Drain survey crews need a tethered crawler that drives through large sewers and shows the pipe wall to an operator in a van. Pipes differ in size along one survey, so the operator must be able to bring the camera to the pipe's middle without hauling the crawler out. The camera must reach every point of the wall and look straight into side connections. A second view to the rear lets the operator back out without driving over the cable. The crawler brings its own light.

It works in sewage, silt and grit, often under water, and is let down on a rope from one hook. If it fails in the pipe, it is dragged back by its cable. About 150 are needed a year.

The van's reel is given. It supplies 72 V, fused at 6.3 A, through 120 m of 8 mm cable with two 1 mm² supply cores. The cable ends in a six-way M22 x 1.5 plug with an anchor rated for 150 kg.

| Need | Target or limit |
|---|---|
| Round pipes in which the camera can be centred | 600 to 900 mm |
| Width | at most 370 mm |
| Length, camera lowered, cable plug and its bend relief included | at most 1,000 mm |
| Mass without cable | at most 30 kg |
| Speed | at least 18 m/min |
| Pull on the cable | at least 100 N |
| Ridge that passes under the body | 40 mm |
| Full change of camera height | at most 25 s |
| Accessory on the camera face | 0.3 kg |
| Camera view | endless all round; 90° to each side of straight ahead |
| Power at the crawler | 225 W |
| Sealing | IP68, 10 m of water |
| Lowering hook | twice the crawler's weight |
| Recovery pull on the cable | 1,000 N |

## Design

**What the pipe asks of the wheels**

In a 600 mm pipe the wheels stand on the curved wall, not on the invert. The tyres touch about 156 mm from the middle, which lifts the axles to about 149 mm above the invert. In a 900 mm pipe it is about 133 mm. The camera must therefore sit between 151 and 317 mm above the axle line.

I choose stock 2.50-4 pneumatic tyres, 220 x 65 mm, run at 1 bar. With the wheel centres 134 mm out, the width is 2 x (134 + 32.5) = 333 mm. The hull's belly is 71 mm above flat ground. Two driven middle wheels of 120 mm hang 50 mm above it, so a ridge of 50 to 71 mm clears the belly and meets a turning tyre. On the same train they run at only 55% of the large wheels' surface speed, so they scuff when they touch.

**One motor for each side**

A motor at every wheel is the obvious alternative, but a wheel in the air then wastes its share. One motor for each side, geared to all three axles, gives its full torque to whichever wheel grips. Driving the two sides at different speeds steers the crawler; turning on the spot on dry concrete is to be tested.

The 42 mm gear motors are 131 mm long. Across the hull, even one behind the other, they would need a bay 131 mm wide; lengthwise and side by side they fit a bay 86 mm wide in a hull of 110 mm.

Each motor gives 5 N m at 60 rpm. A 2:1 bevel pair makes that 30 rpm and, at 88% efficiency for bevel and spur gears together, 8.8 N m. Two sides pull 2 x 8.8 / 0.11 = 160 N at the treads. Rolling drag of about 12 N leaves 148 N for the cable. Speed is π x 0.22 x 30 = 20.7 m/min.

A chain would link the axles with fewer parts, but it stretches and needs a tensioner inside a sealed case. Gears of module 1.5 with 31 teeth have a pitch diameter of 46.5 mm, and four pitches make the 186 mm between axles. Three idlers fill each gap and keep all wheels turning the same way. Tooth force is 2 x 8.8 / 0.0465 = 378 N, or about 87 MPa at the root of an 8 mm face. Hobbed 42CrMo4 carries that easily at the root; the flanks see about 675 MPa, so their hardness has to be set before release.

The axles are turned from 420 stainless, with hardened and ground seal tracks. If a 30 kg crawler rocks on two wheels, each carries about 150 N. Scuffing sideways in a turn adds about 105 N at the tread. Together they give about 115 MPa at the weakest section, the hexagon bored for the wheel bolt, even if the wheel's cone carries nothing. The notch at the hexagon's foot has to be checked for fatigue.

**Raising the camera without tilting it**

A telescopic mast has no room to collapse: the lowered head comes down to the level of the deck. A single arm would need another motor to keep the head level. Four links in a parallelogram do both jobs. They are 292 mm long and swing from 15° to 88°, which raises the camera axis by 292 x (sin 88° − sin 15°) = 216 mm, from 235 to 451 mm above flat ground.

As the head goes down it also moves 272 mm forward. The hull's front therefore splits into two arms that carry the front axles, 80 mm apart. The 68 mm lamp housing dips 2 mm below their tops, with 6 mm on each side.

Head, camera and accessory weigh about 4.7 kg. Lowered, they ask 46 N x 0.292 m x cos 15° = 13 N m, and the links' own weight makes it 14. A gear motor on the pivot would need a large reducer and a brake. A Tr12 x 2 screw has a lead angle of 3.3°, so it locks itself. At 1.5 N m and a cautious 13% overall efficiency it pushes with 613 N. The push rods turn that into 27 N m with the head down and 18 N m with it up. Two 50 N gas springs take the play out of the raised links.

The screw lies open on the deck and must be hosed down after each run. The carriage rides on two 8 mm rods, 2 mm clear of the deck. An Oldham coupling keeps thrust and offset away from the gearbox. With the power off, a spanner on the screw's front nut winds the head down.

**Looking anywhere**

Roll outside tilt reaches the whole wall with two axes. A slip ring makes the roll endless, and the tilt stops at 110° each way. Both axes use a 22 mm motor of 0.4 N m with an 18:45 gear step, which leaves 0.8 N m for roll and 0.65 N m for tilt. An accessory whose centre lies 46 mm ahead of the camera face, 80 mm from the tilt axis, asks 0.3 x 9.81 x 0.08 = 0.24 N m, and the seals about half as much.

A knock on the camera could strip a gearbox, so each pinion sits in a slip clutch set to 0.7 N m. After a slip the operator has the axis find its zero again. The rear camera and two pairs of lamps sit in a pod on the head and in a housing under it, with a fifth lamp beside the rear camera.

**Keeping ten metres of water out**

Hull and head are filled with dry air at 0.5 bar, so at 10 m the seals hold back only the other 0.5 bar. Covers close on O-rings, and turning shafts have seals with two lips back to back. Pressure sensors in both report a leak.

Castings would need patterns, every bore and sealing face would still be machined, and pores could leak. At 150 a year I mill the housings from 6061 and anodise them. Rims are turned, lift links laser-cut and reamed, and the middle tyres moulded.

**Power over 120 m, and the cable's pull**

The supply cores have about 4.2 ohm there and back. At 4.1 A the crawler still sees 55 V, or 225 W. A converter in the hull makes 24 V. One 7 mm cable, in a free loop beside the lift, feeds the head.

The cable pulls on a tail that hinges upward by 90°. Its wires cross the hinge inside a hollow pin. The pull is off-centre between the two acetal bushes, so the right one takes 81%: 810 N on 18 x 4.7 mm, or 9.6 MPa.

**Bought parts, assembly and service**

Motors, bevel gears, bearings, seals, lead screw, gas springs, slip ring, cameras, converter, relay and pneumatic tyres are bought. The tail goes on first, then axles, gears and side covers. The bulkhead drops in with both drive motors and slides along two dowels to its stop. Converter and main board follow, then the deck with the lift motor, the screw unit and the rails. Camera and head are built on the bench, plugged in and leak-tested before the links go on. Wheels and tether come last. A wheel comes off with one M8 bolt.

**Check against the brief**

- Pipes: met. The lowered camera is 26 mm below centre at 600 mm; the raised one reaches 24 mm above it at 900 mm.
- Width: met, 333 mm.
- Length: met, 891 mm with the camera straight ahead and 899 mm at the worst tilt.
- Mass: 25 kg by estimate; to be weighed.
- Speed: met, 20.7 m/min, and π x 0.209 x 30 = 19.7 m/min on the tyres' shoulders in a 600 mm pipe.
- Pull: the drive gives 148 N. For 100 N the tyres need a grip of 112 / 245 = 0.46, to be tested in slime. Fully under water it is missed: the crawler displaces about 13 litres, which floats off half its weight. Making that good takes at least 13 kg of ballast, 38 kg in all and over the 30 kg limit, so I ask the buyer whether 100 N is needed there; the model below has no ballast.
- Ridge: met, 50 mm under the middle wheels. Climbing it is to be tested.
- Height change: met, 70 mm of screw travel at 3.67 mm/s takes 19 s.
- Accessory: met on lift, roll and tilt.
- View: met, endless roll and 110° each way. Raised and looking straight down, the camera has the crawler's own front in view, so the invert is seen ahead at a slant. Rear view: to be tested; with the head lowered, the lift housing hides a cable that lies straight behind on flat ground until about 0.85 m behind the rear tyres. Light: met, five lamps and four spots.
- Power: not shown yet. Rated loads take about 210 W. All motors at their current limits together would take about 260 W, so the main board measures the converter's 24 V current and the controller holds back the drives at 8.3 A: 8.3 x 24 / 0.9 = 221 W from the cable. Below 88.5% converter efficiency that would pass 225 W, so the 8.3 A must be set to the measured value. With all else at its limit, each drive motor still gets 2.7 A of its rated 2.8 A, which leaves about 140 N for the cable.
- Sealing: to be tested. At 10 m the water also cancels the tyres' 1 bar, so driving there is to be tested too. For that depth the crew pumps them to 2 bar, which leaves 1 bar, and I order a make rated for it; harder tyres may grip less.
- Hook: met by calculation, with the camera lowered; raised, the head stands above the eye and blocks the rope. The eye is rated for 140 kg; 520 N at mid-span bends the two guide rods to 137 MPa, and twice 30 kg to 155 MPa; even soft 420 steel yields only at about 345 MPa. How level the crawler hangs is to be tested.
- Recovery pull: met by calculation for a pull in line with the crawler, with 9.6 MPa on acetal that yields at about 60 MPa; a sideways pull is to be tested.

There is no brake on the wheels. Gear drag alone holds the crawler, which is to be tested on steep runs. Rolling back on a slack cable it could hit someone at the manhole, so a relay on the main board shorts both drive motors whenever they are not driven or the power fails. The motors of a rolling crawler could feed the relay's coil, so the controller also lets it go when the 24 V falls below 22 V. How slowly the crawler then creeps, and how much harder it is to drag back, is to be tested. If it creeps too fast, the drive motors need power-off brakes, which the model lacks. The relay is 15.7 mm high, 2.3 mm more than the gap between board and deck, and stands under a hollow in the deck. Under a hard pull the hinge's O-rings lose about 0.05 mm of their 0.38 mm squeeze; what wear and tolerances leave of it is still to be worked out.

design.py (build123d, millimetres) builds the pieces and their assembly, and ends with product, the parts list, where each made piece names the folder of its shop programs. Its other words: bodies: what moves as one, the first standing still; joins: how the copies of a body hold; joints: a tree, each at 0 in the pose drawn; flexible: thin and springy; stops: copies that meet at the end of a range; loops: pins that close a linkage; couples: gears, screws, belts and cables; rolls: how it runs on the floor; cables: drawn only; order: each copy with the way it comes from, and how far; show: about six seconds of the product at work; along: threaded on before the wire is fixed; yearly: how many are made in a year; spec: the ratings, loads, sizes and flows of such a product; drives: what moves each axis; tools: tool points with their payload. Part 1 of 5:

FILE: design.py
"""Tethered sewer inspection crawler: six driven wheels, parallelogram camera lift, roll and tilt camera, rear-view pod."""
import math

from build123d import *


# ---- Screw threads: pitch, clearance hole, counterbore; socket head across, key across flats
THREADS = {2: (0.4, 2.4, 4.4), 2.5: (0.45, 2.9, 5), 3: (0.5, 3.4, 6), 4: (0.7, 4.5, 8), 5: (0.8, 5.5, 10), 6: (1, 6.6, 11), 8: (1.25, 9, 15)}
HEADS = {2: (3.8, 1.5), 2.5: (4.5, 2), 3: (5.5, 2.5), 4: (7, 3), 5: (8.5, 4), 6: (10, 5), 8: (13, 6)}
BUTTONS = {3: (5.7, 1.65, 2), 4: (7.6, 2.2, 2.5), 8: (14, 4.4, 5)}  # ISO 7380: head across, head high, key
SUNK_HEAD = 2.24  # ISO 10642 head, in thread diameters
FINE_TAPS = {(8, 1): 7, (12, 1): 11, (12, 1.5): 10.5}  # tap drills
GROOVES = {1.5: (2, 1.15), 2: (2.6, 1.5)}  # O-ring cord: groove width and depth
LEAD = 0.5  # lead-in chamfer
DOWEL_D, DOWEL_L, PRESS = 4, 10, 0.02  # a seat is bored or reamed PRESS under
GLUE_GAP, END_PLAY = 0.1, 0.2
SMALL_DOWEL = (3, 8)

# ---- Hull; its origin is the middle of the middle axle line
AXLE_Z, AXLE_PITCH = 110, 186
AXLES = (-AXLE_PITCH, 0, AXLE_PITCH)
HULL_W, HULL_H, HULL_REAR, HULL_FRONT = 110, 78, -230, 100
FORK_GAP, FORK_R = 80, 11  # between the two arms that carry the front axles
PRONG_END, PRONG_R = 255, 15
BAY_W, BAY_REAR, BAY_FRONT, BAY_R = 86, -216, 88, 11
MOTOR_FLOOR, FRONT_FLOOR, FRONT_BAY = -26, -29, -29
STOP_W, STOP_L, STOP_H, TONGUE_W = 16, 8, 5, 20  # block that the bulkhead's rib butts against, on a tongue of the motor floor
CASE_R, CASE_FLOOR, CASE_ROOF = 25.5, 49.9, 60.1  # gear case, half in the hull and half in the cover
COVER_T, COVER_CORNER, COVER_EDGE = 10, 12, 1.5
COVER_SEAL_R, COVER_SCREW_R = 28, 33.5
COVER_SCREWS = [(y, s * COVER_SCREW_R) for y in (-139.5, -46.5, 46.5, 139.5) for s in (-1, 1)] + [(y, s * 20) for y in (-AXLE_PITCH - 27, AXLE_PITCH + 27) for s in (-1, 1)]
BOSS_D, BOSS_END, NOSE_D = 56, 71, 42  # bearing bosses of the cover, measured from the centre plane

# ---- Axles, measured from the centre plane
AXLE_D, COLLAR_D, COLLAR_AT = 17, 20, 63
INNER_BEARING, INNER_AT = (17, 30, 7, 21.2), 44  # 6903: bore, outside, width, inner ring
OUTER_BEARING, OUTER_AT, MID_OUTER_AT = (17, 35, 10, 22.8), 72, 65  # 6003
AXLE_SEAL, SEAL_WEB = (17, 30, 7), (27, 1.5)  # DIN 3760, pressed in from outside against a web of this bore and thickness
RELIEF_D, RELIEF_AT = 26, 42.5
CONE_D, CONE_ANGLE, CONE_GAP = 13.8, 20, 1.5  # the cone leads the seal's lips on and seats the wheel
HEX_AF, AXLE_END, MID_AXLE_END, WHEEL_THREAD = 12, 114, 101, 16
MODULE, TEETH, GEAR_W, GEAR_AT, GEAR_HUB_D, GEAR_BOSS_D = 1.5, 31, 8, 51.5, 28, 21
BACKLASH = 0.07  # in modules, for each wheel
IDLERS = [k * MODULE * TEETH for k in (-3, -2, -1, 1, 2, 3)]
IDLER_PIN, IDLER_PIN_AT, IDLER_HUB_D = (8, 18), 45, 18
NEEDLE_BEARING_BORE = 8  # shaft diameter, inside the needles
NEEDLE_BEARING_OD = 12  # outside diameter, once pressed in
NEEDLE_BEARING_L = 10  # width
NEEDLE_BEARING_NEEDLE = 1.5  # needle diameter
NEEDLE_BEARING_N = 15  # needles
NEEDLE_BEARING_WALL = 0.5  # cup wall
IDLER_BEARING = (NEEDLE_BEARING_BORE, NEEDLE_BEARING_OD, NEEDLE_BEARING_L)  # HK0810
PIN_PLAY, PIN_SLOT = 0.04, 9  # one pin locates the cover in a round hole, the others lie in slots
GEAR_KEY, GEAR_KEY_AT, GEAR_KEYWAY = (5, 10, 3), 57, 10.8  # DIN 6885: width, length, depth in the shaft
BEVEL_KEY, BEVEL_KEY_AT, BEVEL_KEYWAY = (4, 10, 2.5), 36, 7.8
BEVEL_TEETH, PINION_TEETH, BEVEL_FACE = 36, 18, 9
BEVEL_BORE, BEVEL_AT, BEVEL_BACK, MID_AXLE_START = 12, 30, 42, 27
BEVEL_SHIM = (12, 18, 0.5)  # DIN 988, a pack on each side of the wheel; rings of 0.1 change sides until the backlash is 0.1 to 0.2
AXLE_SHIM = (17, 24, 0.15)  # DIN 988, chosen to leave the middle axle 0.05 of end play
PINION_BEARING, PINION_FLANGE = (12, 21, 5, 14.8), (23, 1.1)  # F6801, two for each pinion
PINION_SHOULDER, PINION_BACK, PINION_SCREW = 29.4, 53, 40  # from the apex

# ---- Gear motors: diameter, gearbox, can, encoder; shaft, over its flat, flat length, shaft length; boss, boss height; bolt circle, thread, depth
DRIVE_MOTOR = dict(d=42, gear=50, can=67, encoder=14, shaft=8, flat=7, cut=16, out=22, boss=25, boss_h=2.5, pcd=32, m=4, deep=8)
LIFT_MOTOR = dict(d=36, gear=39.5, can=57, encoder=14, shaft=8, flat=7, cut=15, out=20, boss=22, boss_h=2.5, pcd=28, m=3, deep=7)
CAMERA_MOTOR = dict(d=22, gear=28, can=28, encoder=6, shaft=4, flat=3.5, cut=8, out=12, boss=12, boss_h=2, pcd=17, m=2.5, deep=4.5)
MOTOR_X, MOTOR_FACE = 21.5, -56
BULKHEAD_T, BULKHEAD_W, BULKHEAD_SHOULDER, BULKHEAD_CROWN, BULKHEAD_SCREW_X, BULKHEAD_SCREW_Y = 25.5, 85.6, 18, 58, 39, -42
BOSS_SEAT, MOTOR_SCREW_SINK, KEY_WAY_D = 6.5, 7, 4.5  # depth for the motor's boss and for its screws' heads; way for a set screw and its key
RIB_W, RIB_H, RIB_END, RIB_SCREW_Y = 12, 18, -12, -18  # carries the pinions' tooth force to the floor
BULKHEAD_DOWELS = [(0, y) for y in (-51, -25)]  # in the floor; a groove under bulkhead and rib slides along them, so both pinions stand true across the hull
BULKHEAD_GROOVE = (DOWEL_D + PRESS, 5.5)
BULKHEAD_PORT = (16, 7.1)  # height and diameter of the way for the supply lead
BULKHEAD_DIP = (10, 2)  # radius and depth, under the pins of the supply socket
BULKHEAD_SCREWS = [(s * BULKHEAD_SCREW_X, BULKHEAD_SCREW_Y) for s in (-1, 1)]
BOARD_Z, BOARD_W, BOARD_L, BOARD_Y, BOARD_T = 24, 80, 160, -117, 1.6
BOARD_POSTS = [(s * 35, -192) for s in (-1, 1)]
BOARD_SEATS = [(s * MOTOR_X, BULKHEAD_SCREW_Y) for s in (-1, 1)]
MAIN_SOCKETS = {"left": (-21.6, -190.5), "lift": (-5.7, -190.5), "right": (21.6, -190.5), "head": (9, -140), "tether": (7, -172), "supply": (0, -43.5), "brake": (-14, -70)}
CONVERTER, CONVERTER_Y, CONVERTER_EAR = (58, 61, 13), 52, 11  # half brick
CONVERTER_SCREWS = [(x, y) for x in (-24.1, 24.1) for y in (-25.4, 25.4)]
BRAKE_RESISTOR, BRAKE_AT, BRAKE_HOLE = (21, 16, 5), (-5, 9), 5.3  # TO-247, cooled by the floor: size, place of its screw, and that from its end
BRAKE_RELAY, RELAY_AT = (12.7, 29, 15.7), (14, -110)  # on the main board, under a hollow of the deck

# ---- Wheels
WHEEL_X, TYRE_D, TYRE_W, LUG_H, LUGS = 134, 220, 65, 5, 40
BEAD_D, RIM_W, FLANGE_D, FLANGE_T, WEB_T, BARREL_T = 100.8, 53.5, 122, 4, 4, 3.4  # ETRTO rim 2.10-4, for a 2.50-4 tyre
VALVE_R, VALVE_SLOT = 41, (10, 5)
HUB_D, HUB_AT, HUB_FLANGE, SKIRT_D, SPIGOT_D, BOLT_WELL_D, RIM_PCD = 52, 74, (68, 20), 44, 30, 23, 41
WHEEL_WASHER = (8.4, 22, 2)
HUB_DRAIN = (4, 5)  # lets silt out of the skirt: diameter, and place from its edge
MID_TYRE_D, MID_TYRE_W, MID_TYRE_AT, MID_RIM_D, MID_LUGS, MID_LUG_H, MID_FLANGE = 120, 22, 69, 98, 24, 4, (104, 2)
MID_DISH = (52, 90, 15)  # inner and outer diameter, depth

# ---- Deck; its origin is on its underside, over the middle axles
DECK_Z, DECK_T, PLINTH_T, PLINTH_W, PLINTH_REAR, PLINTH_R, DECK_R = AXLE_Z + HULL_H / 2, 8, 6, 82, -226, 20, 4
PLINTH_Z = DECK_Z + DECK_T + PLINTH_T
DECK_SCREWS = [(s * 50.5, y) for s in (-1, 1) for y in (-187, -75, 37, 90)]
NOTCH_SCREWS, NOTCH_FLOOR = [(x, -225) for x in (-40, 0, 40)], 4
DECK_DOWELS = [(-50.5, -115), (50.5, -10)]
DECK_SEAL = 2.5  # groove centre outside the bay
WIRE_PORT, WIRE_PORT_D = (0, -196), 20  # passes a plug beside the other lead
DECK_ROOM, DECK_ROOM_ENDS = (44, 9), [(-178, -60), (-41, 50)]  # width, depth and ends of the hollows under the plinth
FILL_VALVE = (-15, 80)

# ---- Lift, in y and z of the product
REAR_PIVOT, FRONT_PIVOT, LINK_L, LIFT_UP, LIFT_DOWN = (-95, 196), (-50, 178), 292, 88, 15
REAR_LINK_X, REAR_LINK_T, REAR_LINK_W = 60, 6, 28
FRONT_LINK_X, FRONT_LINK_T, FRONT_LINK_W = 46, 8, 26
LINK_TOP_R, LINK_FOOT_R, LINK_TAPER = 8.5, 11, 70
CRANK, CRANK_R = (47, 16), 10  # along the front link and behind it
SPRING_EYE, SPRING_FOOT, SPRING_EAR_R = (212, -26), (15, 171), 7
GAS_SPRING = dict(length=225, stroke=80, tube=15, body=110, rod=6, eye=12, pin=6.1, t=6, end=16)
PIN_D, STUD_D, STUD_AF, STUD_FLATS, STUD_THREAD, BUSH_OD, BUSH_FLANGE = 8, 14, 12, 5, 8, 10, (15, 1)
REAR_BUSH_L, FRONT_BUSH_L = 7.5, 10
PIVOT_WASHER = (4.3, 12, 1)
RAIL_X, RAIL_T, RAIL_FOOT, RAIL_ENDS, RAIL_BOSS_R = 26, 8, 8, (-118, 38), 10.5
RAIL_SCREWS, RAIL_DOWELS = (-113, -22, 32), (-72, -5)
ROD_L, ROD_T, ROD_ENDS, BAR_D, BAR_MIDDLE_D = 50, 6, (9, 12), 14, 17
SCREW_Z, SCREW_D, SCREW_LEAD = 187, 12, 2  # Tr12 x 2
SCREW_TANG, SCREW_NOSE, NOSE_WASHER = 5, (6, 10), (6.4, 18, 1.6)  # across the flats at its rear end; thread and washer at its front end
SCREW_PLAY, SCREW_FLOAT = 0.1, 1  # end play in the thrust block, and air between thread and rear bush
CARRIAGE_W, CARRIAGE_H, CARRIAGE_L = 36, 44, 22
GUIDE_D, GUIDE_L, GUIDE_SEAT, GUIDE_BUSH_L = 8, 120, 7, 20
WET_PLAY = 0.1  # of the guide and screw bushes; their grade swells less than 0.005 under water
GUIDES = [(s * 11, -15) for s in (-1, 1)]  # two rods beside and under the screw hold the carriage up and down
STOP_SLEEVE, STOP_COLLAR = (12, 10), (12, 4)  # on each rod: the lift's lower stop, and its upper one, which leaves silt room behind the carriage
LIMIT_MAGNET, LIMIT_SKIN, LIMIT_PAST = (6, 3), 1.5, 3  # the limit switches sense the carriage through the deck from 4 away, 1 before each stop
NUT_D, NUT_L, NUT_FLANGE, NUT_FLATS = 16, 22, (30, 4), 17
NUT_SCREWS = [(x, y) for x in (-10.5, 10.5) for y in (-5, 5)]
SCREW_BUSH, THRUST_WASHER = (8, 10, 10, 15, 1), (8, 14, 1)  # bore, outside, length, flange, flange thickness
THRUST_BUSH = (8, 10, 7.5, 15, 1)  # two, back to back in the front block, take the thrust both ways
BLOCK_L, BLOCK_R, BLOCK_FOOT, BLOCK_SCREW_X, BLOCK_DOWEL_X = (10, 14), 10, (50, 17), 20, 4.5
EYE_THREAD, EYE_COLLAR, EYE_RING = (8, 13), (20, 6), (20, 36)  # DIN 580 M8, for the lowering rope's hook
HOUSING_W, HOUSING_REAR, HOUSING_FRONT, HOUSING_H, HOUSING_EDGE = 50, -212, -76, 55, 7
HOUSING_FLANGE_W, HOUSING_FLANGE_ENDS, HOUSING_FLANGE_T, HOUSING_FLANGE_CUT = 68, (-221, -122), 7, 9
HOUSING_ROOM_W, HOUSING_ROOM_ENDS, HOUSING_ROOM_H, HOUSING_ROOM_R = 41, (-207.5, -86), 48, 6.5
HOUSING_SCREWS = [(s * 29.5, y) for s in (-1, 1) for y in (-178, -127)] + [(0, -216.5)]
HOUSING_DOWELS = [(s * 29.5, -152) for s in (-1, 1)]
LIFT_GLAND_Y = -108
CUP_D, CUP_BORE, CUP_WALL, CUP_DEEP, CUP_FLANGE, CUP_NOSE, CUP_SCREWS = 40, 34.2, 4, 16, (47, 6), (42, 26.5), 19
CUP_SEAL, CUP_RING_AT, CUP_KEY_AT = (20, 35, 7), 13.7, 9  # from the motor's face
COUPLING_AT, COUPLING_JAWS, COUPLING_AIR = 5, (19, 13), 0.5  # jaws outside and between; air on each side of the slider
SLIDER, SLIDER_SLOT, SLIDER_PLAY = (15, 5), (9.4, 1.3), 0.05  # height and thickness; length and corner of the tang's slot
LIFT_MOTOR_FACE = HOUSING_FRONT - CUP_DEEP
CABLE_D = 7

# ---- Head; its origin is on the roll axis in the block's front face
HEAD_W, HEAD_H, HEAD_L, HEAD_EDGE, HEAD_Y, HEAD_Z = 68, 92, 90, 1.5, -18, 451
HEAD_ROOM_W, HEAD_ROOM_Z, HEAD_ROOM_L, HEAD_ROOM_R = 42, (-39, 32), 80, 8.5
HEAD_SEAL = (60.4, 84, 16)
HEAD_SCREWS = [(x, z) for x in (-28.5, 28.5) for z in (-40.5, 40.5)]
HEAD_DOWELS = [(-25, -24), (25, -24)]
BRACKET_SCREWS = [(x, z) for x in (-29.5, 29.5) for z in (-17, -38)]  # in the rear face, for a sonde's bracket
PORT_D, PORT_RING = 14, 18  # wire ports of pod and lamp
NECK_L, NECK_D, NECK_RING, NECK_BORE, NECK_SPIGOT, NECK_SCREW_X = 35, 52, (62, 8), 32, (38, 3), 11
CAP_W, CAP_L, CAP_DROP, CAP_ROOM_D, CAP_FLOOR, CAP_LID_T, CAP_SKIRT, CAP_SCREW_R = 54, 25, 25, 35, 7, 4, 34, 23
LID_ARCH, LID_RING = (36, 6), 37  # width and corner of the arch that the cable leaves by; bore of the lid's O-ring
CAP_SCREW_ANGLES, CAP_GLAND = (90, -10, 190), (5, 15)
ELBOW_DROP, ELBOW_BEND, ELBOW_REACH, ELBOW_SWING = 11, 8, 24, 25  # the cap's gland points rearward and to the left
POD_W, POD_H, POD_ENDS, POD_LAMP_X, POD_SCREW_Y, POD_SCREW_PITCH = 76, 40, (-102, -27), 16, -66, 15
POD_BEZEL_SCREWS = [(-34, 0), (34, 0), (0, -15), (0, 15)]
POD_VALVE_Y, POD_VALVE_SEAT, POD_VALVE_THREAD = -40, (14, 1.5), 9
BEZEL_T, BEZEL_EDGE, LAMP_WINDOW, LENS_WINDOW, GLASS = 5.5, 1, 25, 15, (30, 3)
GLASS_PLAY = 0.05  # recess and groove are held to 0.03 and the glass to 0.05, so its O-ring is squeezed 0.3 within 0.2 at worst
WELL_D, WELL_DEEP, WELL_LEAD, WELL_SEAT, GLASS_RING, WELL_PORT = 19, 26, (14, 4), (23, 5), 25, (16, 17)
LED_BOARD_D, LED_PAD_T = 22.6, 0.25  # each board lies on the solid floor of its seat, on a heat-conducting pad
LED_WIRE_R, LED_WIRE_D = 8, 6  # the hole for its leads, from the seat's middle toward the port
LAMP_H, LAMP_ENDS, LAMP_R, LAMP_X = 42, (-40, -2), 10, 16
LAMP_SCREW, LAMP_SINK = (27.5, -34), 9
LAMP_BEZEL_SCREWS = [(x, z) for x in (-28, 28) for z in (-14.5, 14.5)]

# ---- Camera, ahead of the head block's front face
SMALL_MODULE, SMALL_PINION, SMALL_TEETH, SMALL_W = 0.8, 18, 45, 5
SMALL_CENTRES = SMALL_MODULE * (SMALL_PINION + SMALL_TEETH) / 2
ROLL_PLATE_L, ROLL_NOSE, ROLL_ROOM, ROLL_WEB_D = 17, (52, 32), (55, 14), 37
ROLL_BEARING, ROLL_SEAL, ROLL_SEAL_AT = (25, 41, 8, 31), (28, 40, 7), 24  # crossed rollers
CLAMP_RING, CLAMP_PCD, CLAMP_NIP = (37, 54.6, 3), 47.5, 0.15  # the bearing stands CLAMP_NIP proud of its seat
MOTOR_PLATE_T, MOTOR_PLATE_SCREWS = 4, [(x, z) for x in (-15, 15) for z in (-33, 27)]
PLATE_DOWELS = [(-17, -26), (17, -26)]
HOME_R, HOME_MAGNET, HOME_SWITCH, HOME_GAP = 14.5, (3, 2), (4, 12), 2
SLIP_RING, SLIP_FLANGE, SLIP_ROTOR = (12.4, 18), (24, 2, 18), (7.8, 12)
SLIP_SLEEVE, SLEEVE_SEAT = (7.5, 12, 8), 11.8  # rubber; turns the slip ring's rotor, gives to run-out and is drawn out with it
AIR_HOLE_D, PLATE_AIR_AT, FORK_AIR_Y = 3, (-14, -10), 10.5  # the head's air passes the motor plate, and reaches the fork's right arm
SPINDLE_AIR = (1.5, 7.7, 10.5)  # and it passes the sleeve: diameter, place from the axis, and place of the cross hole
HEAD_BOARD, HEAD_BOARD_Z, HEAD_POSTS, HEAD_POST_L = (40, 43), 9, [(-15.5, 12), (15.5, 12)], 30
HEAD_SOCKETS = {"cable": (-6.4, 25.8), "pod": (6.7, 25.8), "roll": (-9.8, -7.5), "camera": (6.6, -7.5), "lamps": (15.8, 19.5)}
SPINDLE_AT, SPINDLE_SEAT, SPINDLE_FLANGE, SPINDLE_SPIGOT, SPINDLE_BORE, SPINDLE_LINER_L, ROLL_GEAR_AT = 0.3, 20, (56, 5), (16, 4), 10.1, 28, 3  # the liner passes the slip ring's plugs
ROLL_KEY, ROLL_KEYWAY = (3, 8, 1.8), 11.4
FORK_Y, FORK_W, FORK_H, FORK_BASE, FORK_INSIDE = 38, 90, 60, 40, 53
FORK_SCREWS = [(x, z) for x in (-11, 11) for z in (-20, 20)]
TILT_MOTOR_Y, TILT_MOTOR_FACE, TILT_ROOM = 25, 31, (7, 37, 26)
TILT_IDLER_Y = TILT_MOTOR_Y + SMALL_CENTRES
TILT_Y = TILT_IDLER_Y + SMALL_MODULE * SMALL_TEETH
ARM_ROOM_R, ARM_FLOOR, ARM_COVER_T, ARM_COVER_EDGE = 19.5, 37, 3, 0.8
ARM_SCREWS = [(y, z) for y in (6, 46, TILT_Y) for z in (-26, 26)] + [(TILT_Y + 26, 0)]
TRUNNION_D, TRUNNION_PLAY, TRUNNION_AT, TRUNNION_RING_AT, TRUNNION_SCREW_R, TRUNNION_FLANGE = 20, 0.04, 22, 24, 6.5, (28, 2.5)
TILT_SEAL, TILT_WEB = (20, 28, 6), (21, 1)  # DIN 3760, pressed in from the arm's room against a web of this bore and thickness, which keeps stones off its lips
TILT_SEAL_AT = FORK_INSIDE / 2 + TILT_WEB[1]
TILT_BUSH, TILT_PIN, TILT_WIRE_D, TRUNNION_LINER_L = (20, 29, 4.4, 32, 1), (5, 12), 7.1, 19
TILT_GEARS_AT = ARM_FLOOR + TILT_BUSH[4] + END_PLAY / 2
TRUNNION_SINK, TILT_GEAR_SINK = 3.5, 6  # the screws' heads lie under the face, clear of the wires
TILT_STOP_R, TILT_STOP_DEEP, TILT_STOP_GROOVE = 11, 4.5, (3.2, 3)  # a pin in the arm runs in an arc of the idler
FORK_BOARD, FORK_BOARD_Y, FORK_BOARD_HOLES = (22, 37), 52, [(6.5, -14.5), (6.5, 14.5)]  # in the left arm
FORK_SOCKETS = {"tilt": (-7.5, 9.9), "ring tilt": (-7.5, 0.5), "ring camera": (-7.5, -9.4), "zoom": (7.5, 6.4), "spots": (7.5, -0.5), "video": (7.5, -6.9)}
# Each camera pinion is squeezed between two friction washers with 370 N and slips at 0.7 N m: above its motor's cut, and under the twice rated torque that the gearbox bears
CLUTCH_D, CLUTCH_PITCH, CLUTCH_AF, CLUTCH_FLANGE, CLUTCH_ROOM = 8, 0.75, 7, (12, 1.2), (24, 2)
FRICTION_WASHER, CLUTCH_PLATE, CLUTCH_NUT = (8, 12, 0.5), (16, 1), (11, 2)
DISC_SPRING, DISC_SPRING_FITTED = (8.2, 16, 0.6, 1.05), 0.75  # DIN 2093 B: bore, outside, thickness, free height
SHELL_W, SHELL_R, SHELL_FRONT, FACE_T = 52, 34, 26, 8
FACE_R = 5  # the face's corners pass the fork's inside radii at both tilt stops
SHELL_ROOM, SHELL_STEP, SHELL_ROOM_R = (34, 40, 50), (58, 10), 5.5
FACE_SCREWS = [(x, z) for x in (-23, 23) for z in (-24, 24)]
SPOTS, SPOT = [(x, z) for x in (-10, 10) for z in (-25, 25)], (9, 6, 6)
FRONT_BEZEL_D, FRONT_BEZEL_PCD, ZOOM, ZOOM_EAR_Z = 44, 36, (30, 34, 38), 24
TILT_RANGE = 110

# ---- Tail; the seat's origin is on the tail's axis in the hull's rear face
TAIL_Z, HINGE_Y, SEAT_W, SEAT_H, SEAT_CHEEKS = 116, -50, 64, 56, (-29, 26)
TAIL_W, TONGUE_RIGHT, TAIL_STEP, TAIL_L, TAIL_PLAY, TAIL_SLOT_R, CHIN_T = 36, 6, 22, 47, 0.3, 5.5, 7  # upright, the step lands on the right cheek
SEAT_LEDGE = -18  # the slot runs on to here as a step, level with the tail's top
SEAT_SCREWS, SEAT_DOWELS, SEAT_SEAL = [(x, z) for x in (-19, 19) for z in (-13, 13)], [(0, -13), (0, 13)], (56, 46, 9)
SEAT_WIRE, TAIL_WIRE, SOCKET_ROOM = (16, 9), (-6, 6), (20, 18)  # place and diameter
TAIL_LINER, PIN_LINER_L = (8.1, 53), 4  # hole and length of the wires' sleeve, which stops short of the pin; the pin has one of its own
TAIL_PIN_D, TAIL_STEP_AT, TAIL_RAMP = (16, 18, 20), 11.5, 1.5  # the pin thickens past each wire hole, so no O-ring is squeezed while one passes it
TAIL_RINGS = {"Tail O-ring": (TAIL_PIN_D[1], 8.5), "Tail head O-ring": (TAIL_PIN_D[2], 23.3)}  # at rest, between pin and seat
TAIL_BUSH_L, TAIL_BUSH_WALL, TAIL_BUSH_PROUD, TAIL_BUSH_PLAY = 5, 3, 0.2, 0.05  # the bushes carry the tether's pull, and keep the block off the cheeks
TAIL_BUSH_PRESS = 0.08  # over its seat
HINGE_GROOVE, HINGE_RELIEF = (2.6, 1.6), 0.25  # behind each bush a greased 2 mm O-ring runs on the pin; the block stays clear of the pin by the relief
TAIL_PIN_BORE, TAIL_PIN_HEAD, TAIL_PIN_LAND, TAIL_WINDOW, TAIL_LEAD = 11, (28, 3), 5.5, (6, 7), 0.7
TAIL_DOWEL_R, TAIL_NOTCH_W, TAIL_PLUG_D = 13, 3.1, 24  # a dowel in the cheek stands in a notch of the pin's head
SOCKET_FLANGE, SOCKET_SCREW, SOCKET_D, SOCKET_L = (34, 3), 13, 22, 14
PLUG_NUT, PLUG_BODY, SLEEVE, SLEEVE_WAIST, RELIEF_L, TETHER_D = (33, 8, 14), (28, 16), (36, 70, 24), 42, 50, 8


# ---- Modelling aids

def face_at(origin, out, x=None):
    """A work plane whose normal points out of the material."""
    return Plane(origin, x_dir=x or ((0, 1, 0) if out[0] else (1, 0, 0)), z_dir=out)


X, Y, Z, NX, NY, NZ = (1, 0, 0), (0, 1, 0), (0, 0, 1), (-1, 0, 0), (0, -1, 0), (0, 0, -1)


def circle_of(diameter, count, start=45.0):
    return [(diameter / 2 * math.cos(a), diameter / 2 * math.sin(a)) for a in (math.radians(start + 360 * k / count) for k in range(count))]


def half_section(outline):
    """The face to revolve about z. Corners are (diameter, z) or (diameter, z, chamfer)."""
    corners, points = [Vector(c[0] / 2, 0, c[1]) for c in outline], []
    for k, corner in enumerate(corners):
        cut = outline[k][2] if len(outline[k]) > 2 else 0
        points += [corner + (corners[(k + n) % len(corners)] - corner).normalized() * cut for n in (-1, 1)] if cut else [corner]
    return Face(Wire.make_polygon(points))


def holes(plane, points, steps, lead=0.0, point=False):
    """Stepped holes, (diameter, depth) from the mouth inward, with a chamfered mouth and a drill's point if asked for."""
    outline, top = [(0, 0), *([(steps[0][0] + 2 * lead, 0)] if lead else [])], lead
    for d, depth in steps:
        outline += [(d, -top), (d, -depth)]
        top = depth
    outline.append((0, -top - point * steps[-1][0] / 2 * math.tan(math.radians(20))))
    cutter = Solid.revolve(half_section(outline), 360, Axis.Z)
    add([cutter.moved(plane.location * Pos(*p)) for p in points], mode=Mode.SUBTRACT)


def tap_drill(m, pitch=None):
    return FINE_TAPS.get((m, pitch)) or round(m - THREADS[m][0], 2)


def tapped(plane, points, m, depth):
    holes(plane, points, [(m, depth), (tap_drill(m), depth + 2 * THREADS[m][0])], point=True)


def clearance(plane, points, m, depth, sink=0.0):
    holes(plane, points, [(THREADS[m][2], sink)] * bool(sink) + [(THREADS[m][1], depth)])


def countersunk(plane, points, m, depth):
    holes(plane, points, [(THREADS[m][1], depth)], lead=(SUNK_HEAD * m - THREADS[m][1]) / 2)


def dowelled(plane, points, d=DOWEL_D, depth=DOWEL_L / 2, slip=False):
    """Reamed tight where the dowel stays; free and a little deeper in the piece that slips over it."""
    depth += 0.3 * slip
    holes(plane, points, [(d + (PRESS if slip else -PRESS), depth), (d - 0.2, depth + 0.6)], lead=0.3, point=True)


def ring_seat(bore, cord=1.5):
    """The step in which an O-ring of that bore is squeezed by a flat face."""
    return bore + 2 * GROOVES[cord][0] + 0.2, GROOVES[cord][1]


def face_grooves(plane, points, bore, cord=1.5):
    """Round grooves with a land on both sides; the O-ring lies on the inner wall, against the water."""
    w, deep = GROOVES[cord]
    for point in points:
        pocket(plane, Pos(*point) * Face(Wire.make_circle(bore / 2 + w), [Wire.make_circle(bore / 2)]), deep)


def ring_groove(d, at, cord=1.5):
    """Four corners of the groove for an O-ring on a shaft, in the order of rising z."""
    w, deep = GROOVES[cord]
    return [(d, at - w / 2), (d - 2 * deep, at - w / 2), (d - 2 * deep, at + w / 2), (d, at + w / 2)]


def rounded(x0, x1, y0, y1, r):
    """A rectangle between those sides with round corners; a slot where r is half its width."""
    with BuildSketch(mode=Mode.PRIVATE) as shape:
        with Locations(((x0 + x1) / 2, (y0 + y1) / 2)):
            if abs(2 * r - (y1 - y0)) < 1e-6:
                SlotOverall(x1 - x0, y1 - y0)
            else:
                RectangleRounded(x1 - x0, y1 - y0, r)
    return shape.sketch.face()


def grown(face, by):
    return Face(face.outer_wire().offset_2d(by))


def pocket(plane, face, depth):
    extrude(plane * face, amount=depth, dir=-plane.z_dir, mode=Mode.SUBTRACT)


def seal_groove(plane, face, cord):
    """The groove for an O-ring that follows the outline of face."""
    w, deep = GROOVES[cord]
    pocket(plane, Face(grown(face, w / 2).outer_wire(), [grown(face, -w / 2).outer_wire()]), deep)


def belt_round(*discs):
    """The outline that a belt takes round discs (x, y, r), which are given counter-clockwise."""
    touches = []
    for (x0, y0, r0), (x1, y1, r1) in zip(discs, discs[1:] + discs[:1]):
        touches.append(math.atan2(y1 - y0, x1 - x0) - math.acos((r0 - r1) / math.hypot(x1 - x0, y1 - y0)))
    rim = lambda disc, a: Vector(disc[0] + disc[2] * math.cos(a), disc[1] + disc[2] * math.sin(a))
    edges = []
    for k, disc in enumerate(discs):
        a, b = touches[k - 1], touches[k]
        edges += [Edge.make_three_point_arc(rim(disc, a), rim(disc, a + (b - a) % math.tau / 2), rim(disc, b)), Edge.make_line(rim(disc, b), rim(discs[(k + 1) % len(discs)], b))]
    return Face(Wire(edges))


def flank(module, teeth, backlash, count=5):
    """Radius and half angle of a 20 degree involute tooth, from root to tip."""
    pitch, pressure = module * teeth / 2, math.radians(20)
    base, root, tip = pitch * math.cos(pressure), pitch - 1.25 * module, pitch + module
    involute = lambda a: math.tan(a) - a
    half = lambda r: (math.pi / 2 - backlash) * module / (2 * pitch) + involute(pressure) - involute(math.acos(min(base / r, 1)))
    return [(r, half(r)) for r in (root + (tip - root) * k / (count - 1) for k in range(count))]


def spur(module, teeth):
    """A spur wheel's outline, one tooth on +x."""
    side, edges = flank(module, teeth, BACKLASH), []
    polar = lambda r, a: Vector(r * math.cos(a), r * math.sin(a))
    for k in range(teeth):
        a, step = k * math.tau / teeth, math.tau / teeth
        up, down = [polar(r, a - h) for r, h in side], [polar(r, a + h) for r, h in side[::-1]]
        edges += [Edge.make_spline(up), Edge.make_three_point_arc(up[-1], polar(side[-1][0], a), down[0]), Edge.make_spline(down),
                  Edge.make_three_point_arc(down[-1], polar(side[0][0], a + step / 2), polar(side[0][0], a + step - side[0][1]))]
    return Face(Wire(edges))


def keyseat(key, shaft, at):
    """A closed keyway on the +x side of a shaft along z."""
    w, length, deep = key
    pocket(face_at((shaft / 2, 0, at), X, Z), rounded(-length / 2, length / 2, -w / 2, w / 2, w / 2), deep)


def keyway(width, to, z0, z1):
    with Locations((to / 2, 0, (z0 + z1) / 2)):
        Box(to, width, z1 - z0, mode=Mode.SUBTRACT)


def hexagon(af):
    return Face(Wire.make_polygon([(*p, 0) for p in circle_of(af / math.cos(math.pi / 6), 6, 0)]))


def on_link(point, angle=LIFT_UP, pivot=FRONT_PIVOT):
    """Where a point of a link (along it, behind it) lies in y and z."""
    c, s = math.cos(math.radians(angle)), math.sin(math.radians(angle))
    return pivot[0] + point[0] * c - point[1] * s, pivot[1] + point[0] * s + point[1] * c


def carriage_y(angle):
    y, z = on_link(CRANK, angle)
    return y + math.sqrt(ROD_L ** 2 - (z - SCREW_Z) ** 2)


def axle_stations(bearing, end):
    """Where an axle's outer bearing, seal, cone and hexagon begin, and where the cover's nose and the axle end."""
    seal = bearing + OUTER_BEARING[2] + SEAL_WEB[1]
    nose = seal + AXLE_SEAL[2] + LEAD
    return dict(bearing=bearing, seal=seal, nose=nose, cone=nose + CONE_GAP, hexagon=on_cone(nose + CONE_GAP, CONE_D), end=end)


def on_cone(start, d):
    """Where the wheel's seat has narrowed to that diameter."""
    return start + (AXLE_D - d) / 2 / math.tan(math.radians(CONE_ANGLE))


END_AXLE, MID_AXLE = axle_stations(OUTER_AT, AXLE_END), axle_stations(MID_OUTER_AT, MID_AXLE_END)
REAR_TOP, FRONT_TOP = on_link((LINK_L, 0), pivot=REAR_PIVOT), on_link((LINK_L, 0))
HEAD_PIVOTS = [(y - HEAD_Y, z - HEAD_Z) for y, z in (REAR_TOP, FRONT_TOP)]


# ---- Outlines that a groove and its O-ring share

def cover_seal_line():
    return rounded(-AXLE_PITCH - COVER_SEAL_R, AXLE_PITCH + COVER_SEAL_R, -COVER_SEAL_R, COVER_SEAL_R, COVER_SEAL_R)


def bay_line(more=0.0):
    return rounded(-BAY_W / 2 - more, BAY_W / 2 + more, BAY_REAR - more, BAY_FRONT + more, BAY_R + more)


def housing_room_line(more=0.0):
    return rounded(-HOUSING_ROOM_W / 2 - more, HOUSING_ROOM_W / 2 + more, HOUSING_ROOM_ENDS[0] - more, HOUSING_ROOM_ENDS[1] + more, HOUSING_ROOM_R + more)


def centred(w, h, r):
    return rounded(-w / 2, w / 2, -h / 2, h / 2, r)


def arm_room_line(more=0.0):
    r, corner = ARM_ROOM_R + more, HEAD_ROOM_R + more
    rear = TILT_ROOM[0] - more + corner
    return belt_round((rear, r - corner, corner), (rear, corner - r, corner), (TILT_Y, 0, r))


def shell_step_line(more=0.0):
    return centred(SHELL_ROOM[0] + 2 * more, SHELL_STEP[0] + 2 * more, SHELL_ROOM_R + more)


SEAL_LAND = 2.2  # from a room's wall to the middle of its 1.5 mm O-ring


# ---- Hull and drives

def make_hull():
    top, rear = face_at((0, 0, HULL_H / 2), Z), face_at((0, HULL_REAR, TAIL_Z - AXLE_Z), NY)
    motor_floor, front_floor = face_at((0, 0, MOTOR_FLOOR), Z), face_at((0, CONVERTER_Y, FRONT_FLOOR), Z)
    with BuildPart() as hull:
        with BuildSketch(Plane.YZ):
            with Locations(((HULL_REAR + AXLE_PITCH) / 2, 0)):
                Rectangle(AXLE_PITCH - HULL_REAR, HULL_H)
            add(belt_round((AXLE_PITCH, 0, HULL_H / 2), (PRONG_END - PRONG_R, HULL_H / 2 - PRONG_R, PRONG_R)))
        extrude(amount=HULL_W / 2, both=True)
        pocket(top, rounded(-FORK_GAP / 2, FORK_GAP / 2, HULL_FRONT, 2 * AXLE_PITCH, FORK_R), HULL_H)
        pocket(top, bay_line(), HULL_H / 2 - MOTOR_FLOOR)
        for left, right, start in ((-BAY_W, -TONGUE_W, FRONT_BAY), (TONGUE_W, BAY_W, FRONT_BAY), (-BAY_W, BAY_W, RIB_END + STOP_L + 2)):
            pocket(motor_floor, rounded(left / 2, right / 2, start, BAY_FRONT, BAY_R), MOTOR_FLOOR - FRONT_FLOOR)
        extrude(motor_floor * rounded(-STOP_W / 2, STOP_W / 2, RIB_END, RIB_END + STOP_L, 2), amount=STOP_H)
        for side in (-1, 1):
            wall, floor = face_at((side * HULL_W / 2, 0, 0), (side, 0, 0)), face_at((side * CASE_FLOOR, 0, 0), (side, 0, 0))
            pocket(wall, grown(cover_seal_line(), CASE_R - COVER_SEAL_R), HULL_W / 2 - CASE_FLOOR)
            holes(floor, [(y, 0) for y in AXLES], [(INNER_BEARING[1] - PRESS, CASE_FLOOR - INNER_AT), (RELIEF_D, CASE_FLOOR - RELIEF_AT)], LEAD)
            holes(floor, [(y, 0) for y in IDLERS], [(IDLER_PIN[0] - PRESS, CASE_FLOOR - IDLER_PIN_AT)], 0.3)
            tapped(wall, COVER_SCREWS, 4, 7.5)
        tapped(top, DECK_SCREWS + NOTCH_SCREWS, 4, 9.5)
        dowelled(top, DECK_DOWELS)
        tapped(motor_floor, [*BULKHEAD_SCREWS, (0, RIB_SCREW_Y)], 4, 8.5)
        dowelled(motor_floor, BULKHEAD_DOWELS)
        tapped(motor_floor, BOARD_POSTS, 3, 7)
        tapped(front_floor, CONVERTER_SCREWS, 3, 6)
        tapped(face_at((0, 0, FRONT_FLOOR), Z), [BRAKE_AT], 3, 6)
        clearance(rear, SEAT_SCREWS, 5, BAY_REAR - HULL_REAR)
        holes(rear, [(SEAT_WIRE[0], 0)], [(SEAT_WIRE[1], BAY_REAR - HULL_REAR)])
        dowelled(rear, SEAT_DOWELS)
    return hull.part


PIN_HOLE, PIN_SLOTS, PIN_FLOOR = IDLERS[2], IDLERS[:2] + IDLERS[3:], IDLER_PIN_AT + IDLER_PIN[1] + 0.3


def make_side_cover():
    """Lies with its inner face on z = 0, x along the hull; turned over, it fits the other side."""
    out = lambda u: u - HULL_W / 2
    inside, roof = face_at((0, 0, 0), NZ), face_at((0, 0, out(CASE_ROOF)), NZ)
    corner, pin = (HULL_REAR + COVER_CORNER, HULL_H / 2 - COVER_CORNER), IDLER_PIN[0] + PIN_PLAY
    with BuildPart() as cover:
        extrude(belt_round((*corner, COVER_CORNER), (corner[0], -corner[1], COVER_CORNER), (AXLE_PITCH, 0, HULL_H / 2)), amount=COVER_T, dir=Z)
        chamfer(cover.edges().group_by(Axis.Z)[-1], COVER_EDGE)
        for y in AXLES:
            at = END_AXLE if y else MID_AXLE
            with Locations((y, 0)):
                Cylinder(BOSS_D / 2, out(BOSS_END), align=(Align.CENTER, Align.CENTER, Align.MIN))
                Cylinder(NOSE_D / 2, out(at["nose"]), align=(Align.CENTER, Align.CENTER, Align.MIN))
            holes(roof, [(y, 0)], [(OUTER_BEARING[1] - PRESS, at["bearing"] + OUTER_BEARING[2] - CASE_ROOF), (SEAL_WEB[0], at["seal"] - CASE_ROOF)], LEAD)
            holes(face_at((y, 0, out(at["nose"])), Z), [(0, 0)], [(AXLE_SEAL[1], at["nose"] - at["seal"])], LEAD)
        pocket(inside, grown(cover_seal_line(), CASE_R - COVER_SEAL_R), out(CASE_ROOF))
        seal_groove(inside, cover_seal_line(), 2)
        holes(roof, [(PIN_HOLE, 0)], [(pin, PIN_FLOOR - CASE_ROOF)], 0.3)
        for y in PIN_SLOTS:
            pocket(roof, Pos(y, 0) * centred(PIN_SLOT, pin, pin / 2), PIN_FLOOR - CASE_ROOF)
        countersunk(face_at((0, 0, COVER_T), Z), COVER_SCREWS, 4, COVER_T)
    return cover.part


def axle_outline(at, start):
    """From the inner end, given as start, to the wheel's thread; z is measured from the hull's centre plane. The seal's track is hardened to 52 HRC and plunge ground."""
    end = at["end"]
    drilled = end - WHEEL_THREAD - 2 * THREADS[8][0]
    return [*start, (AXLE_D, COLLAR_AT), (COLLAR_D, COLLAR_AT), (COLLAR_D, at["bearing"]), (AXLE_D, at["bearing"]), (AXLE_D, at["cone"]), (CONE_D, at["hexagon"]), (CONE_D, end, 1.5),
            (8, end), (8, end - WHEEL_THREAD), (tap_drill(8), end - WHEEL_THREAD), (tap_drill(8), drilled), (0, drilled - tap_drill(8) / 2 * math.tan(math.radians(20)))]


def wheel_hexagon(at):
    pocket(face_at((0, 0, at["end"]), Z), Face(Wire.make_circle(AXLE_D), [hexagon(HEX_AF - 0.06).outer_wire()]), at["end"] - at["hexagon"])


def make_axle():
    with BuildPart() as axle:
        revolve(half_section(axle_outline(END_AXLE, [(0, INNER_AT), (AXLE_D, INNER_AT, LEAD)])), Axis.Z)
        wheel_hexagon(END_AXLE)
        keyseat(GEAR_KEY, AXLE_D, GEAR_KEY_AT)
    return axle.part


def make_middle_axle():
    clip, shoulder = BEVEL_AT - BEVEL_SHIM[2], BEVEL_BACK + BEVEL_SHIM[2]
    groove = [(BEVEL_BORE, clip - 1.1), (11.5, clip - 1.1), (11.5, clip), (BEVEL_BORE, clip)]  # DIN 471, 12 x 1
    with BuildPart() as axle:
        revolve(half_section(axle_outline(MID_AXLE, [(0, MID_AXLE_START), (BEVEL_BORE, MID_AXLE_START, LEAD), *groove, (BEVEL_BORE, shoulder), (AXLE_D, shoulder, LEAD)])), Axis.Z)
        wheel_hexagon(MID_AXLE)
        keyseat(GEAR_KEY, AXLE_D, GEAR_KEY_AT)
        keyseat(BEVEL_KEY, BEVEL_BORE, BEVEL_KEY_AT)
    return axle.part


def make_axle_gear():
    """Lies between the inner bearing's ring and the axle's collar."""
    boss, end = INNER_AT + INNER_BEARING[2] - GEAR_AT, COLLAR_AT - END_PLAY - GEAR_AT
    with BuildPart() as gear:
        extrude(spur(MODULE, TEETH), amount=GEAR_W, dir=Z)
        revolve(half_section([(0, boss), (GEAR_BOSS_D, boss), (GEAR_BOSS_D, GEAR_W), (GEAR_HUB_D, GEAR_W), (GEAR_HUB_D, end, LEAD), (0, end)]), Axis.Z)
        holes(face_at((0, 0, end), Z), [(0, 0)], [(AXLE_D, end - boss)], LEAD)
        keyway(GEAR_KEY[0], GEAR_KEYWAY, boss, end)
    return gear.part


IDLER_AT = (CASE_FLOOR + CASE_ROOF - IDLER_BEARING[2]) / 2


def make_idler():
    start, end = IDLER_AT - GEAR_AT, IDLER_AT - GEAR_AT + IDLER_BEARING[2]
    with BuildPart() as idler:
        extrude(spur(MODULE, TEETH), amount=GEAR_W, dir=Z)
        revolve(half_section([(0, start), (IDLER_HUB_D, start), (IDLER_HUB_D, end), (0, end)]), Axis.Z)
        holes(face_at((0, 0, start), NZ), [(0, 0)], [(IDLER_BEARING[1] - PRESS, end - start)], LEAD)
    return idler.part


def motor_holes(motor):
    return circle_of(motor["pcd"], 4)


def make_bulkhead():
    """Stands in x and y with the motors' axes on y = 0; the motors' faces lie on z = 0. Each pinion has two bearings in it, so the gearboxes give torque only."""
    front, axes = face_at((0, 0, BULKHEAD_T), Z), [(s * MOTOR_X, 0) for s in (-1, 1)]
    crown, shoulder = (face_at((0, top, BULKHEAD_SCREW_Y - MOTOR_FACE), Y) for top in (BOARD_Z, BULKHEAD_SHOULDER))
    with BuildPart() as plate:
        with BuildSketch() as outline:
            for w, top in ((BULKHEAD_W, BULKHEAD_SHOULDER), (BULKHEAD_CROWN, BOARD_Z)):
                with Locations((0, (top + MOTOR_FLOOR) / 2)):
                    Rectangle(w, top - MOTOR_FLOOR)
            fillet([v for v in outline.vertices() if abs(v.Y - BULKHEAD_SHOULDER) < 0.01 and abs(v.X) < BULKHEAD_SCREW_X], 4.5)
            with Locations((0, BOARD_Z + BULKHEAD_DIP[0] - BULKHEAD_DIP[1])):
                Circle(BULKHEAD_DIP[0], mode=Mode.SUBTRACT)
        extrude(amount=BULKHEAD_T)
        with Locations((0, MOTOR_FLOOR, 0)):
            Box(RIB_W, RIB_H, RIB_END - MOTOR_FACE, align=(Align.CENTER, Align.MIN, Align.MIN))
        clearance(face_at((0, MOTOR_FLOOR + RIB_H, RIB_SCREW_Y - MOTOR_FACE), Y), [(0, 0)], 4, RIB_H)
        with Locations((0, MOTOR_FLOOR, 0)):
            Box(*BULKHEAD_GROOVE, RIB_END - MOTOR_FACE, align=(Align.CENTER, Align.MIN, Align.MIN), mode=Mode.SUBTRACT)
        holes(face_at((0, 0, 0), NZ), axes, [(DRIVE_MOTOR["boss"] + 0.05, BOSS_SEAT)], LEAD)
        holes(face_at((0, 0, BOSS_SEAT), NZ), axes, [(PINION_BEARING[1] - PRESS, BULKHEAD_T - BOSS_SEAT)], 0.3)
        holes(front, axes, [(PINION_BEARING[1] - PRESS, 1)], 0.3)
        holes(face_at((0, MOTOR_FLOOR, -MOTOR_FACE - PINION_SCREW), NY), axes, [(KEY_WAY_D, -MOTOR_FLOOR)])
        clearance(front, [(a + x, y) for a, _ in axes for x, y in motor_holes(DRIVE_MOTOR)], 4, BULKHEAD_T, MOTOR_SCREW_SINK)
        holes(front, [(0, BULKHEAD_PORT[0])], [(BULKHEAD_PORT[1], BULKHEAD_T)])
        clearance(shoulder, [(s * BULKHEAD_SCREW_X, 0) for s in (-1, 1)], 4, BULKHEAD_SHOULDER - MOTOR_FLOOR)
        tapped(crown, [(x, 0) for x, _ in BOARD_SEATS], 3, 7.5)
    return plate.part


MAIN_BOARD_HOLES = [(x, y - BOARD_Y) for x, y in BOARD_POSTS + BOARD_SEATS]
HEAD_BOARD_HOLES = [(x, z - HEAD_BOARD_Z) for x, z in HEAD_POSTS]
BOARD_HOLE_D, BOARD_R, HEAD_BOARD_R = 3.2, 3, 8
SOCKET_PEGS = [(x + dx, y - BOARD_Y + math.copysign(1.7, y - BOARD_Y)) for name, dx in (("supply", 0), ("left", 0), ("right", 0), ("lift", -2.35), ("lift", 2.35)) for x, y in [MAIN_SOCKETS[name]]]  # Micro-Fit


def make_main_board():
    with BuildPart() as board:
        extrude(centred(BOARD_W, BOARD_L, BOARD_R), amount=BOARD_T)
        holes(face_at((0, 0, BOARD_T), Z), MAIN_BOARD_HOLES, [(BOARD_HOLE_D, BOARD_T)])
        holes(face_at((0, 0, BOARD_T), Z), SOCKET_PEGS, [(3, BOARD_T)])
    return board.part


def make_head_board():
    with BuildPart() as board:
        extrude(centred(*HEAD_BOARD, HEAD_BOARD_R), amount=BOARD_T)
        holes(face_at((0, 0, BOARD_T), Z), HEAD_BOARD_HOLES, [(BOARD_HOLE_D, BOARD_T)])
    return board.part


def make_fork_board():
    with BuildPart() as board:
        extrude(centred(*FORK_BOARD, BOARD_R), amount=BOARD_T)
        holes(face_at((0, 0, BOARD_T), Z), FORK_BOARD_HOLES, [(BOARD_HOLE_D, BOARD_T)])
    return board.part

def make_led_board():
    with BuildPart() as board:
        with BuildSketch():
            Circle(LED_BOARD_D / 2)
        extrude(amount=BOARD_T)
    return board.part


# ---- Wheels

def wheel_bore(at, origin):
    """From the washer's floor, which stands clear of the axle's end, over the cone to the skirt round the cover's nose."""
    core = HEX_AF - 0.1
    return [(d, u - origin) for d, u in ((core, at["end"] + 0.5), (core, on_cone(at["cone"], core)), (AXLE_D, at["cone"]), (SKIRT_D, at["cone"]))]


def make_hub_extension():
    seat, end, (flange, thick) = WHEEL_X - WEB_T - HUB_AT, WHEEL_X + WEB_T - HUB_AT, HUB_FLANGE
    bore = wheel_bore(END_AXLE, HUB_AT)
    floor = bore[0][1]
    with BuildPart() as hub:
        revolve(half_section([(SKIRT_D, 0, LEAD), (HUB_D, 0, 1), (HUB_D, seat - thick), (flange, seat - thick, 1), (flange, seat, LEAD), (SPIGOT_D - 0.05, seat), (SPIGOT_D - 0.05, end, LEAD),
                              (BOLT_WELL_D, end, LEAD), (BOLT_WELL_D, floor), *bore]), Axis.Z)
        pocket(face_at((0, 0, floor), Z), hexagon(HEX_AF), floor)
        tapped(face_at((0, 0, seat), Z), circle_of(RIM_PCD, 4), 5, 10)
        holes(face_at((-HUB_D / 2, 0, HUB_DRAIN[1]), NX), [(0, 0)], [(HUB_DRAIN[0], HUB_D - SKIRT_D)])
    return hub.part


def make_rim_half():
    """The parting face lies on z = 0."""
    flange, inside = RIM_W / 2, BEAD_D - 2 * BARREL_T
    with BuildPart() as rim:
        revolve(half_section([(SPIGOT_D, 0, LEAD), (BEAD_D, 0, LEAD), (BEAD_D, flange), (FLANGE_D, flange, 1.5), (FLANGE_D, flange + FLANGE_T, 1.5),
                              (inside, flange + FLANGE_T, 2), (inside, WEB_T, 1), (SPIGOT_D, WEB_T, LEAD)]), Axis.Z)
        clearance(face_at((0, 0, 0), NZ), circle_of(RIM_PCD, 4), 5, WEB_T)
        w, deep = VALVE_SLOT
        pocket(face_at((0, 0, 0), NZ), rounded(VALVE_R - w / 2, BEAD_D, -w / 2, w / 2, w / 2), deep)
    return rim.part


def make_middle_rim():
    out = lambda u: u - MID_TYRE_AT
    flange, back, boss, end = MID_FLANGE[0], -MID_FLANGE[1], out(BOSS_END + 1), out(MID_AXLE_END + 0.5)
    with BuildPart() as rim:
        revolve(half_section([(BOSS_D + 2, back, LEAD), (flange, back, LEAD), (flange, 0), (MID_RIM_D, 0), (MID_RIM_D, MID_TYRE_W, 1), (SPIGOT_D + 3, MID_TYRE_W), (SPIGOT_D, end),
                              *wheel_bore(MID_AXLE, MID_TYRE_AT), (SKIRT_D, boss), (BOSS_D + 2, boss)]), Axis.Z)
        pocket(face_at((0, 0, end), Z), hexagon(HEX_AF), end)
        pocket(face_at((0, 0, MID_TYRE_W), Z), Face(Wire.make_circle(MID_DISH[1] / 2), [Wire.make_circle(MID_DISH[0] / 2)]), MID_DISH[2])
    return rim.part


def make_middle_tyre():
    """Two staggered rows of lugs meet at the mould's parting."""
    root, half = MID_TYRE_D - 2 * MID_LUG_H, MID_TYRE_W / 2
    with BuildPart() as tyre:
        revolve(half_section([(MID_RIM_D + 0.1, 0), (root, 0), (root, MID_TYRE_W), (MID_RIM_D + 0.1, MID_TYRE_W)]), Axis.Z)
        for row, edge in enumerate((0, MID_TYRE_W)):
            lug = Solid.revolve(half_section([(root - 2, half), (MID_TYRE_D, half), (MID_TYRE_D - 1, edge, 2.5), (root - 2, edge)]), 0.55 * 360 / MID_LUGS, Axis.Z)
            add([lug.rotate(Axis.Z, 360 * (k + row / 2) / MID_LUGS) for k in range(MID_LUGS)])
    return tyre.part


# ---- Deck and lift

def rail_points(ys):
    return [(s * (RAIL_X + RAIL_T / 2), y) for s in (-1, 1) for y in ys]


# The carriage stops on the collars at the rear block when the lift is up, and on the sleeves at the front block when it is down
BLOCK_FACES = (round(carriage_y(LIFT_UP) - CARRIAGE_L / 2, 1) - STOP_COLLAR[1], round(carriage_y(LIFT_DOWN) + CARRIAGE_L / 2, 1) + STOP_SLEEVE[1])
SCREW_ENDS = (BLOCK_FACES[0] + SCREW_BUSH[4] + SCREW_FLOAT, BLOCK_FACES[1] - THRUST_BUSH[4] - THRUST_WASHER[2] - SCREW_PLAY / 2)
SCREW_SHOULDER = BLOCK_FACES[1] + BLOCK_L[1] + THRUST_BUSH[4] + SCREW_PLAY / 2
BLOCK_SCREWS, BLOCK_DOWELS = ([(side * x, y + s * length / 2) for s, y, length in zip((-1, 1), BLOCK_FACES, BLOCK_L) for side in (-1, 1)] for x in (BLOCK_SCREW_X, BLOCK_DOWEL_X))
LIMIT_SWITCHES = [(0, round(carriage_y(angle), 1) + s * LIMIT_PAST) for s, angle in ((-1, LIFT_UP), (1, LIFT_DOWN))]


def make_deck():
    thick = DECK_T + PLINTH_T
    top, under = face_at((0, 0, thick), Z), face_at((0, 0, 0), NZ, NX)
    with BuildPart() as deck:
        extrude(rounded(-HULL_W / 2, HULL_W / 2, HULL_REAR, HULL_FRONT, DECK_R), amount=DECK_T)
        side, rear = PLINTH_W / 2 - PLINTH_R, PLINTH_REAR + PLINTH_R
        extrude(belt_round((-side, rear, PLINTH_R), (side, rear, PLINTH_R), (PLINTH_W / 2 - DECK_R, HULL_FRONT - DECK_R, DECK_R), (DECK_R - PLINTH_W / 2, HULL_FRONT - DECK_R, DECK_R)), amount=thick, dir=Z)
        for ends in DECK_ROOM_ENDS:
            pocket(under, rounded(-DECK_ROOM[0] / 2, DECK_ROOM[0] / 2, *ends, BAY_R), DECK_ROOM[1])
        seal_groove(under, bay_line(DECK_SEAL), 2)
        holes(under, LIMIT_SWITCHES, [(HOME_SWITCH[0] + GLUE_GAP, thick - LIMIT_SKIN)])
        dowelled(under, [(-x, y) for x, y in DECK_DOWELS], slip=True)
        clearance(face_at((0, 0, DECK_T), Z), DECK_SCREWS, 4, DECK_T)
        for x, y in NOTCH_SCREWS:
            w = THREADS[4][2]
            pocket(face_at((x, y, thick), Z, Y), rounded(-2 * w, w / 2, -w / 2, w / 2, w / 2), thick - NOTCH_FLOOR)
        clearance(face_at((0, 0, NOTCH_FLOOR), Z), NOTCH_SCREWS, 4, NOTCH_FLOOR)
        tapped(top, HOUSING_SCREWS + rail_points(RAIL_SCREWS), 4, 9.5)
        tapped(top, BLOCK_SCREWS, 5, 9.5)
        dowelled(top, HOUSING_DOWELS + rail_points(RAIL_DOWELS) + BLOCK_DOWELS)
        holes(top, [WIRE_PORT], [(WIRE_PORT_D, thick)], LEAD)
        holes(top, [FILL_VALVE], [(8, thick)])  # M8 x 1
    return deck.part


def make_lift_rail():
    """Lies in x (forward) and y (up from the plinth); the same on both sides."""
    up = lambda p: (p[0], p[1] - PLINTH_Z)
    rear, front, foot = up(REAR_PIVOT), up(FRONT_PIVOT), up(SPRING_FOOT)
    with BuildPart() as rail:
        with BuildSketch() as outline:
            with Locations((sum(RAIL_ENDS) / 2, RAIL_FOOT / 2)):
                Rectangle(RAIL_ENDS[1] - RAIL_ENDS[0], RAIL_FOOT)
            add(belt_round((*rear, RAIL_BOSS_R), (rear[0] - RAIL_BOSS_R + 2, 3, 2), (front[0] + RAIL_BOSS_R - 2, 3, 2), (*front, RAIL_BOSS_R)))
            with Locations(foot):
                Circle(SPRING_EAR_R)
            fillet([v for v in outline.vertices() if abs(v.Y - RAIL_FOOT) < 0.01 and RAIL_ENDS[0] + 1 < v.X < RAIL_ENDS[1] - 1], 3.2)
        extrude(amount=RAIL_T)
        side = face_at((0, 0, RAIL_T), Z)
        holes(side, [rear, front], [(6, RAIL_T)])
        holes(side, [foot], [(5, RAIL_T)])
        under = face_at((0, 0, RAIL_T / 2), NY)
        clearance(under, [(y, 0) for y in RAIL_SCREWS], 4, RAIL_FOOT + 1)
        dowelled(under, [(y, 0) for y in RAIL_DOWELS], slip=True)
    return rail.part


def link_outline(width):
    """A bar along +x that tapers to both eyes."""
    r = width / 2
    return belt_round((0, 0, LINK_FOOT_R), (LINK_TAPER / 2, 0, r), (LINK_L - LINK_TAPER, 0, r), (LINK_L, 0, LINK_TOP_R), (LINK_L - LINK_TAPER, 0, r), (LINK_TAPER / 2, 0, r))


def make_rear_link():
    with BuildPart() as link:
        extrude(link_outline(REAR_LINK_W), amount=REAR_LINK_T, dir=Z)
        holes(face_at((0, 0, REAR_LINK_T), Z), [(0, 0), (LINK_L, 0)], [(BUSH_OD, REAR_LINK_T)])
    return link.part
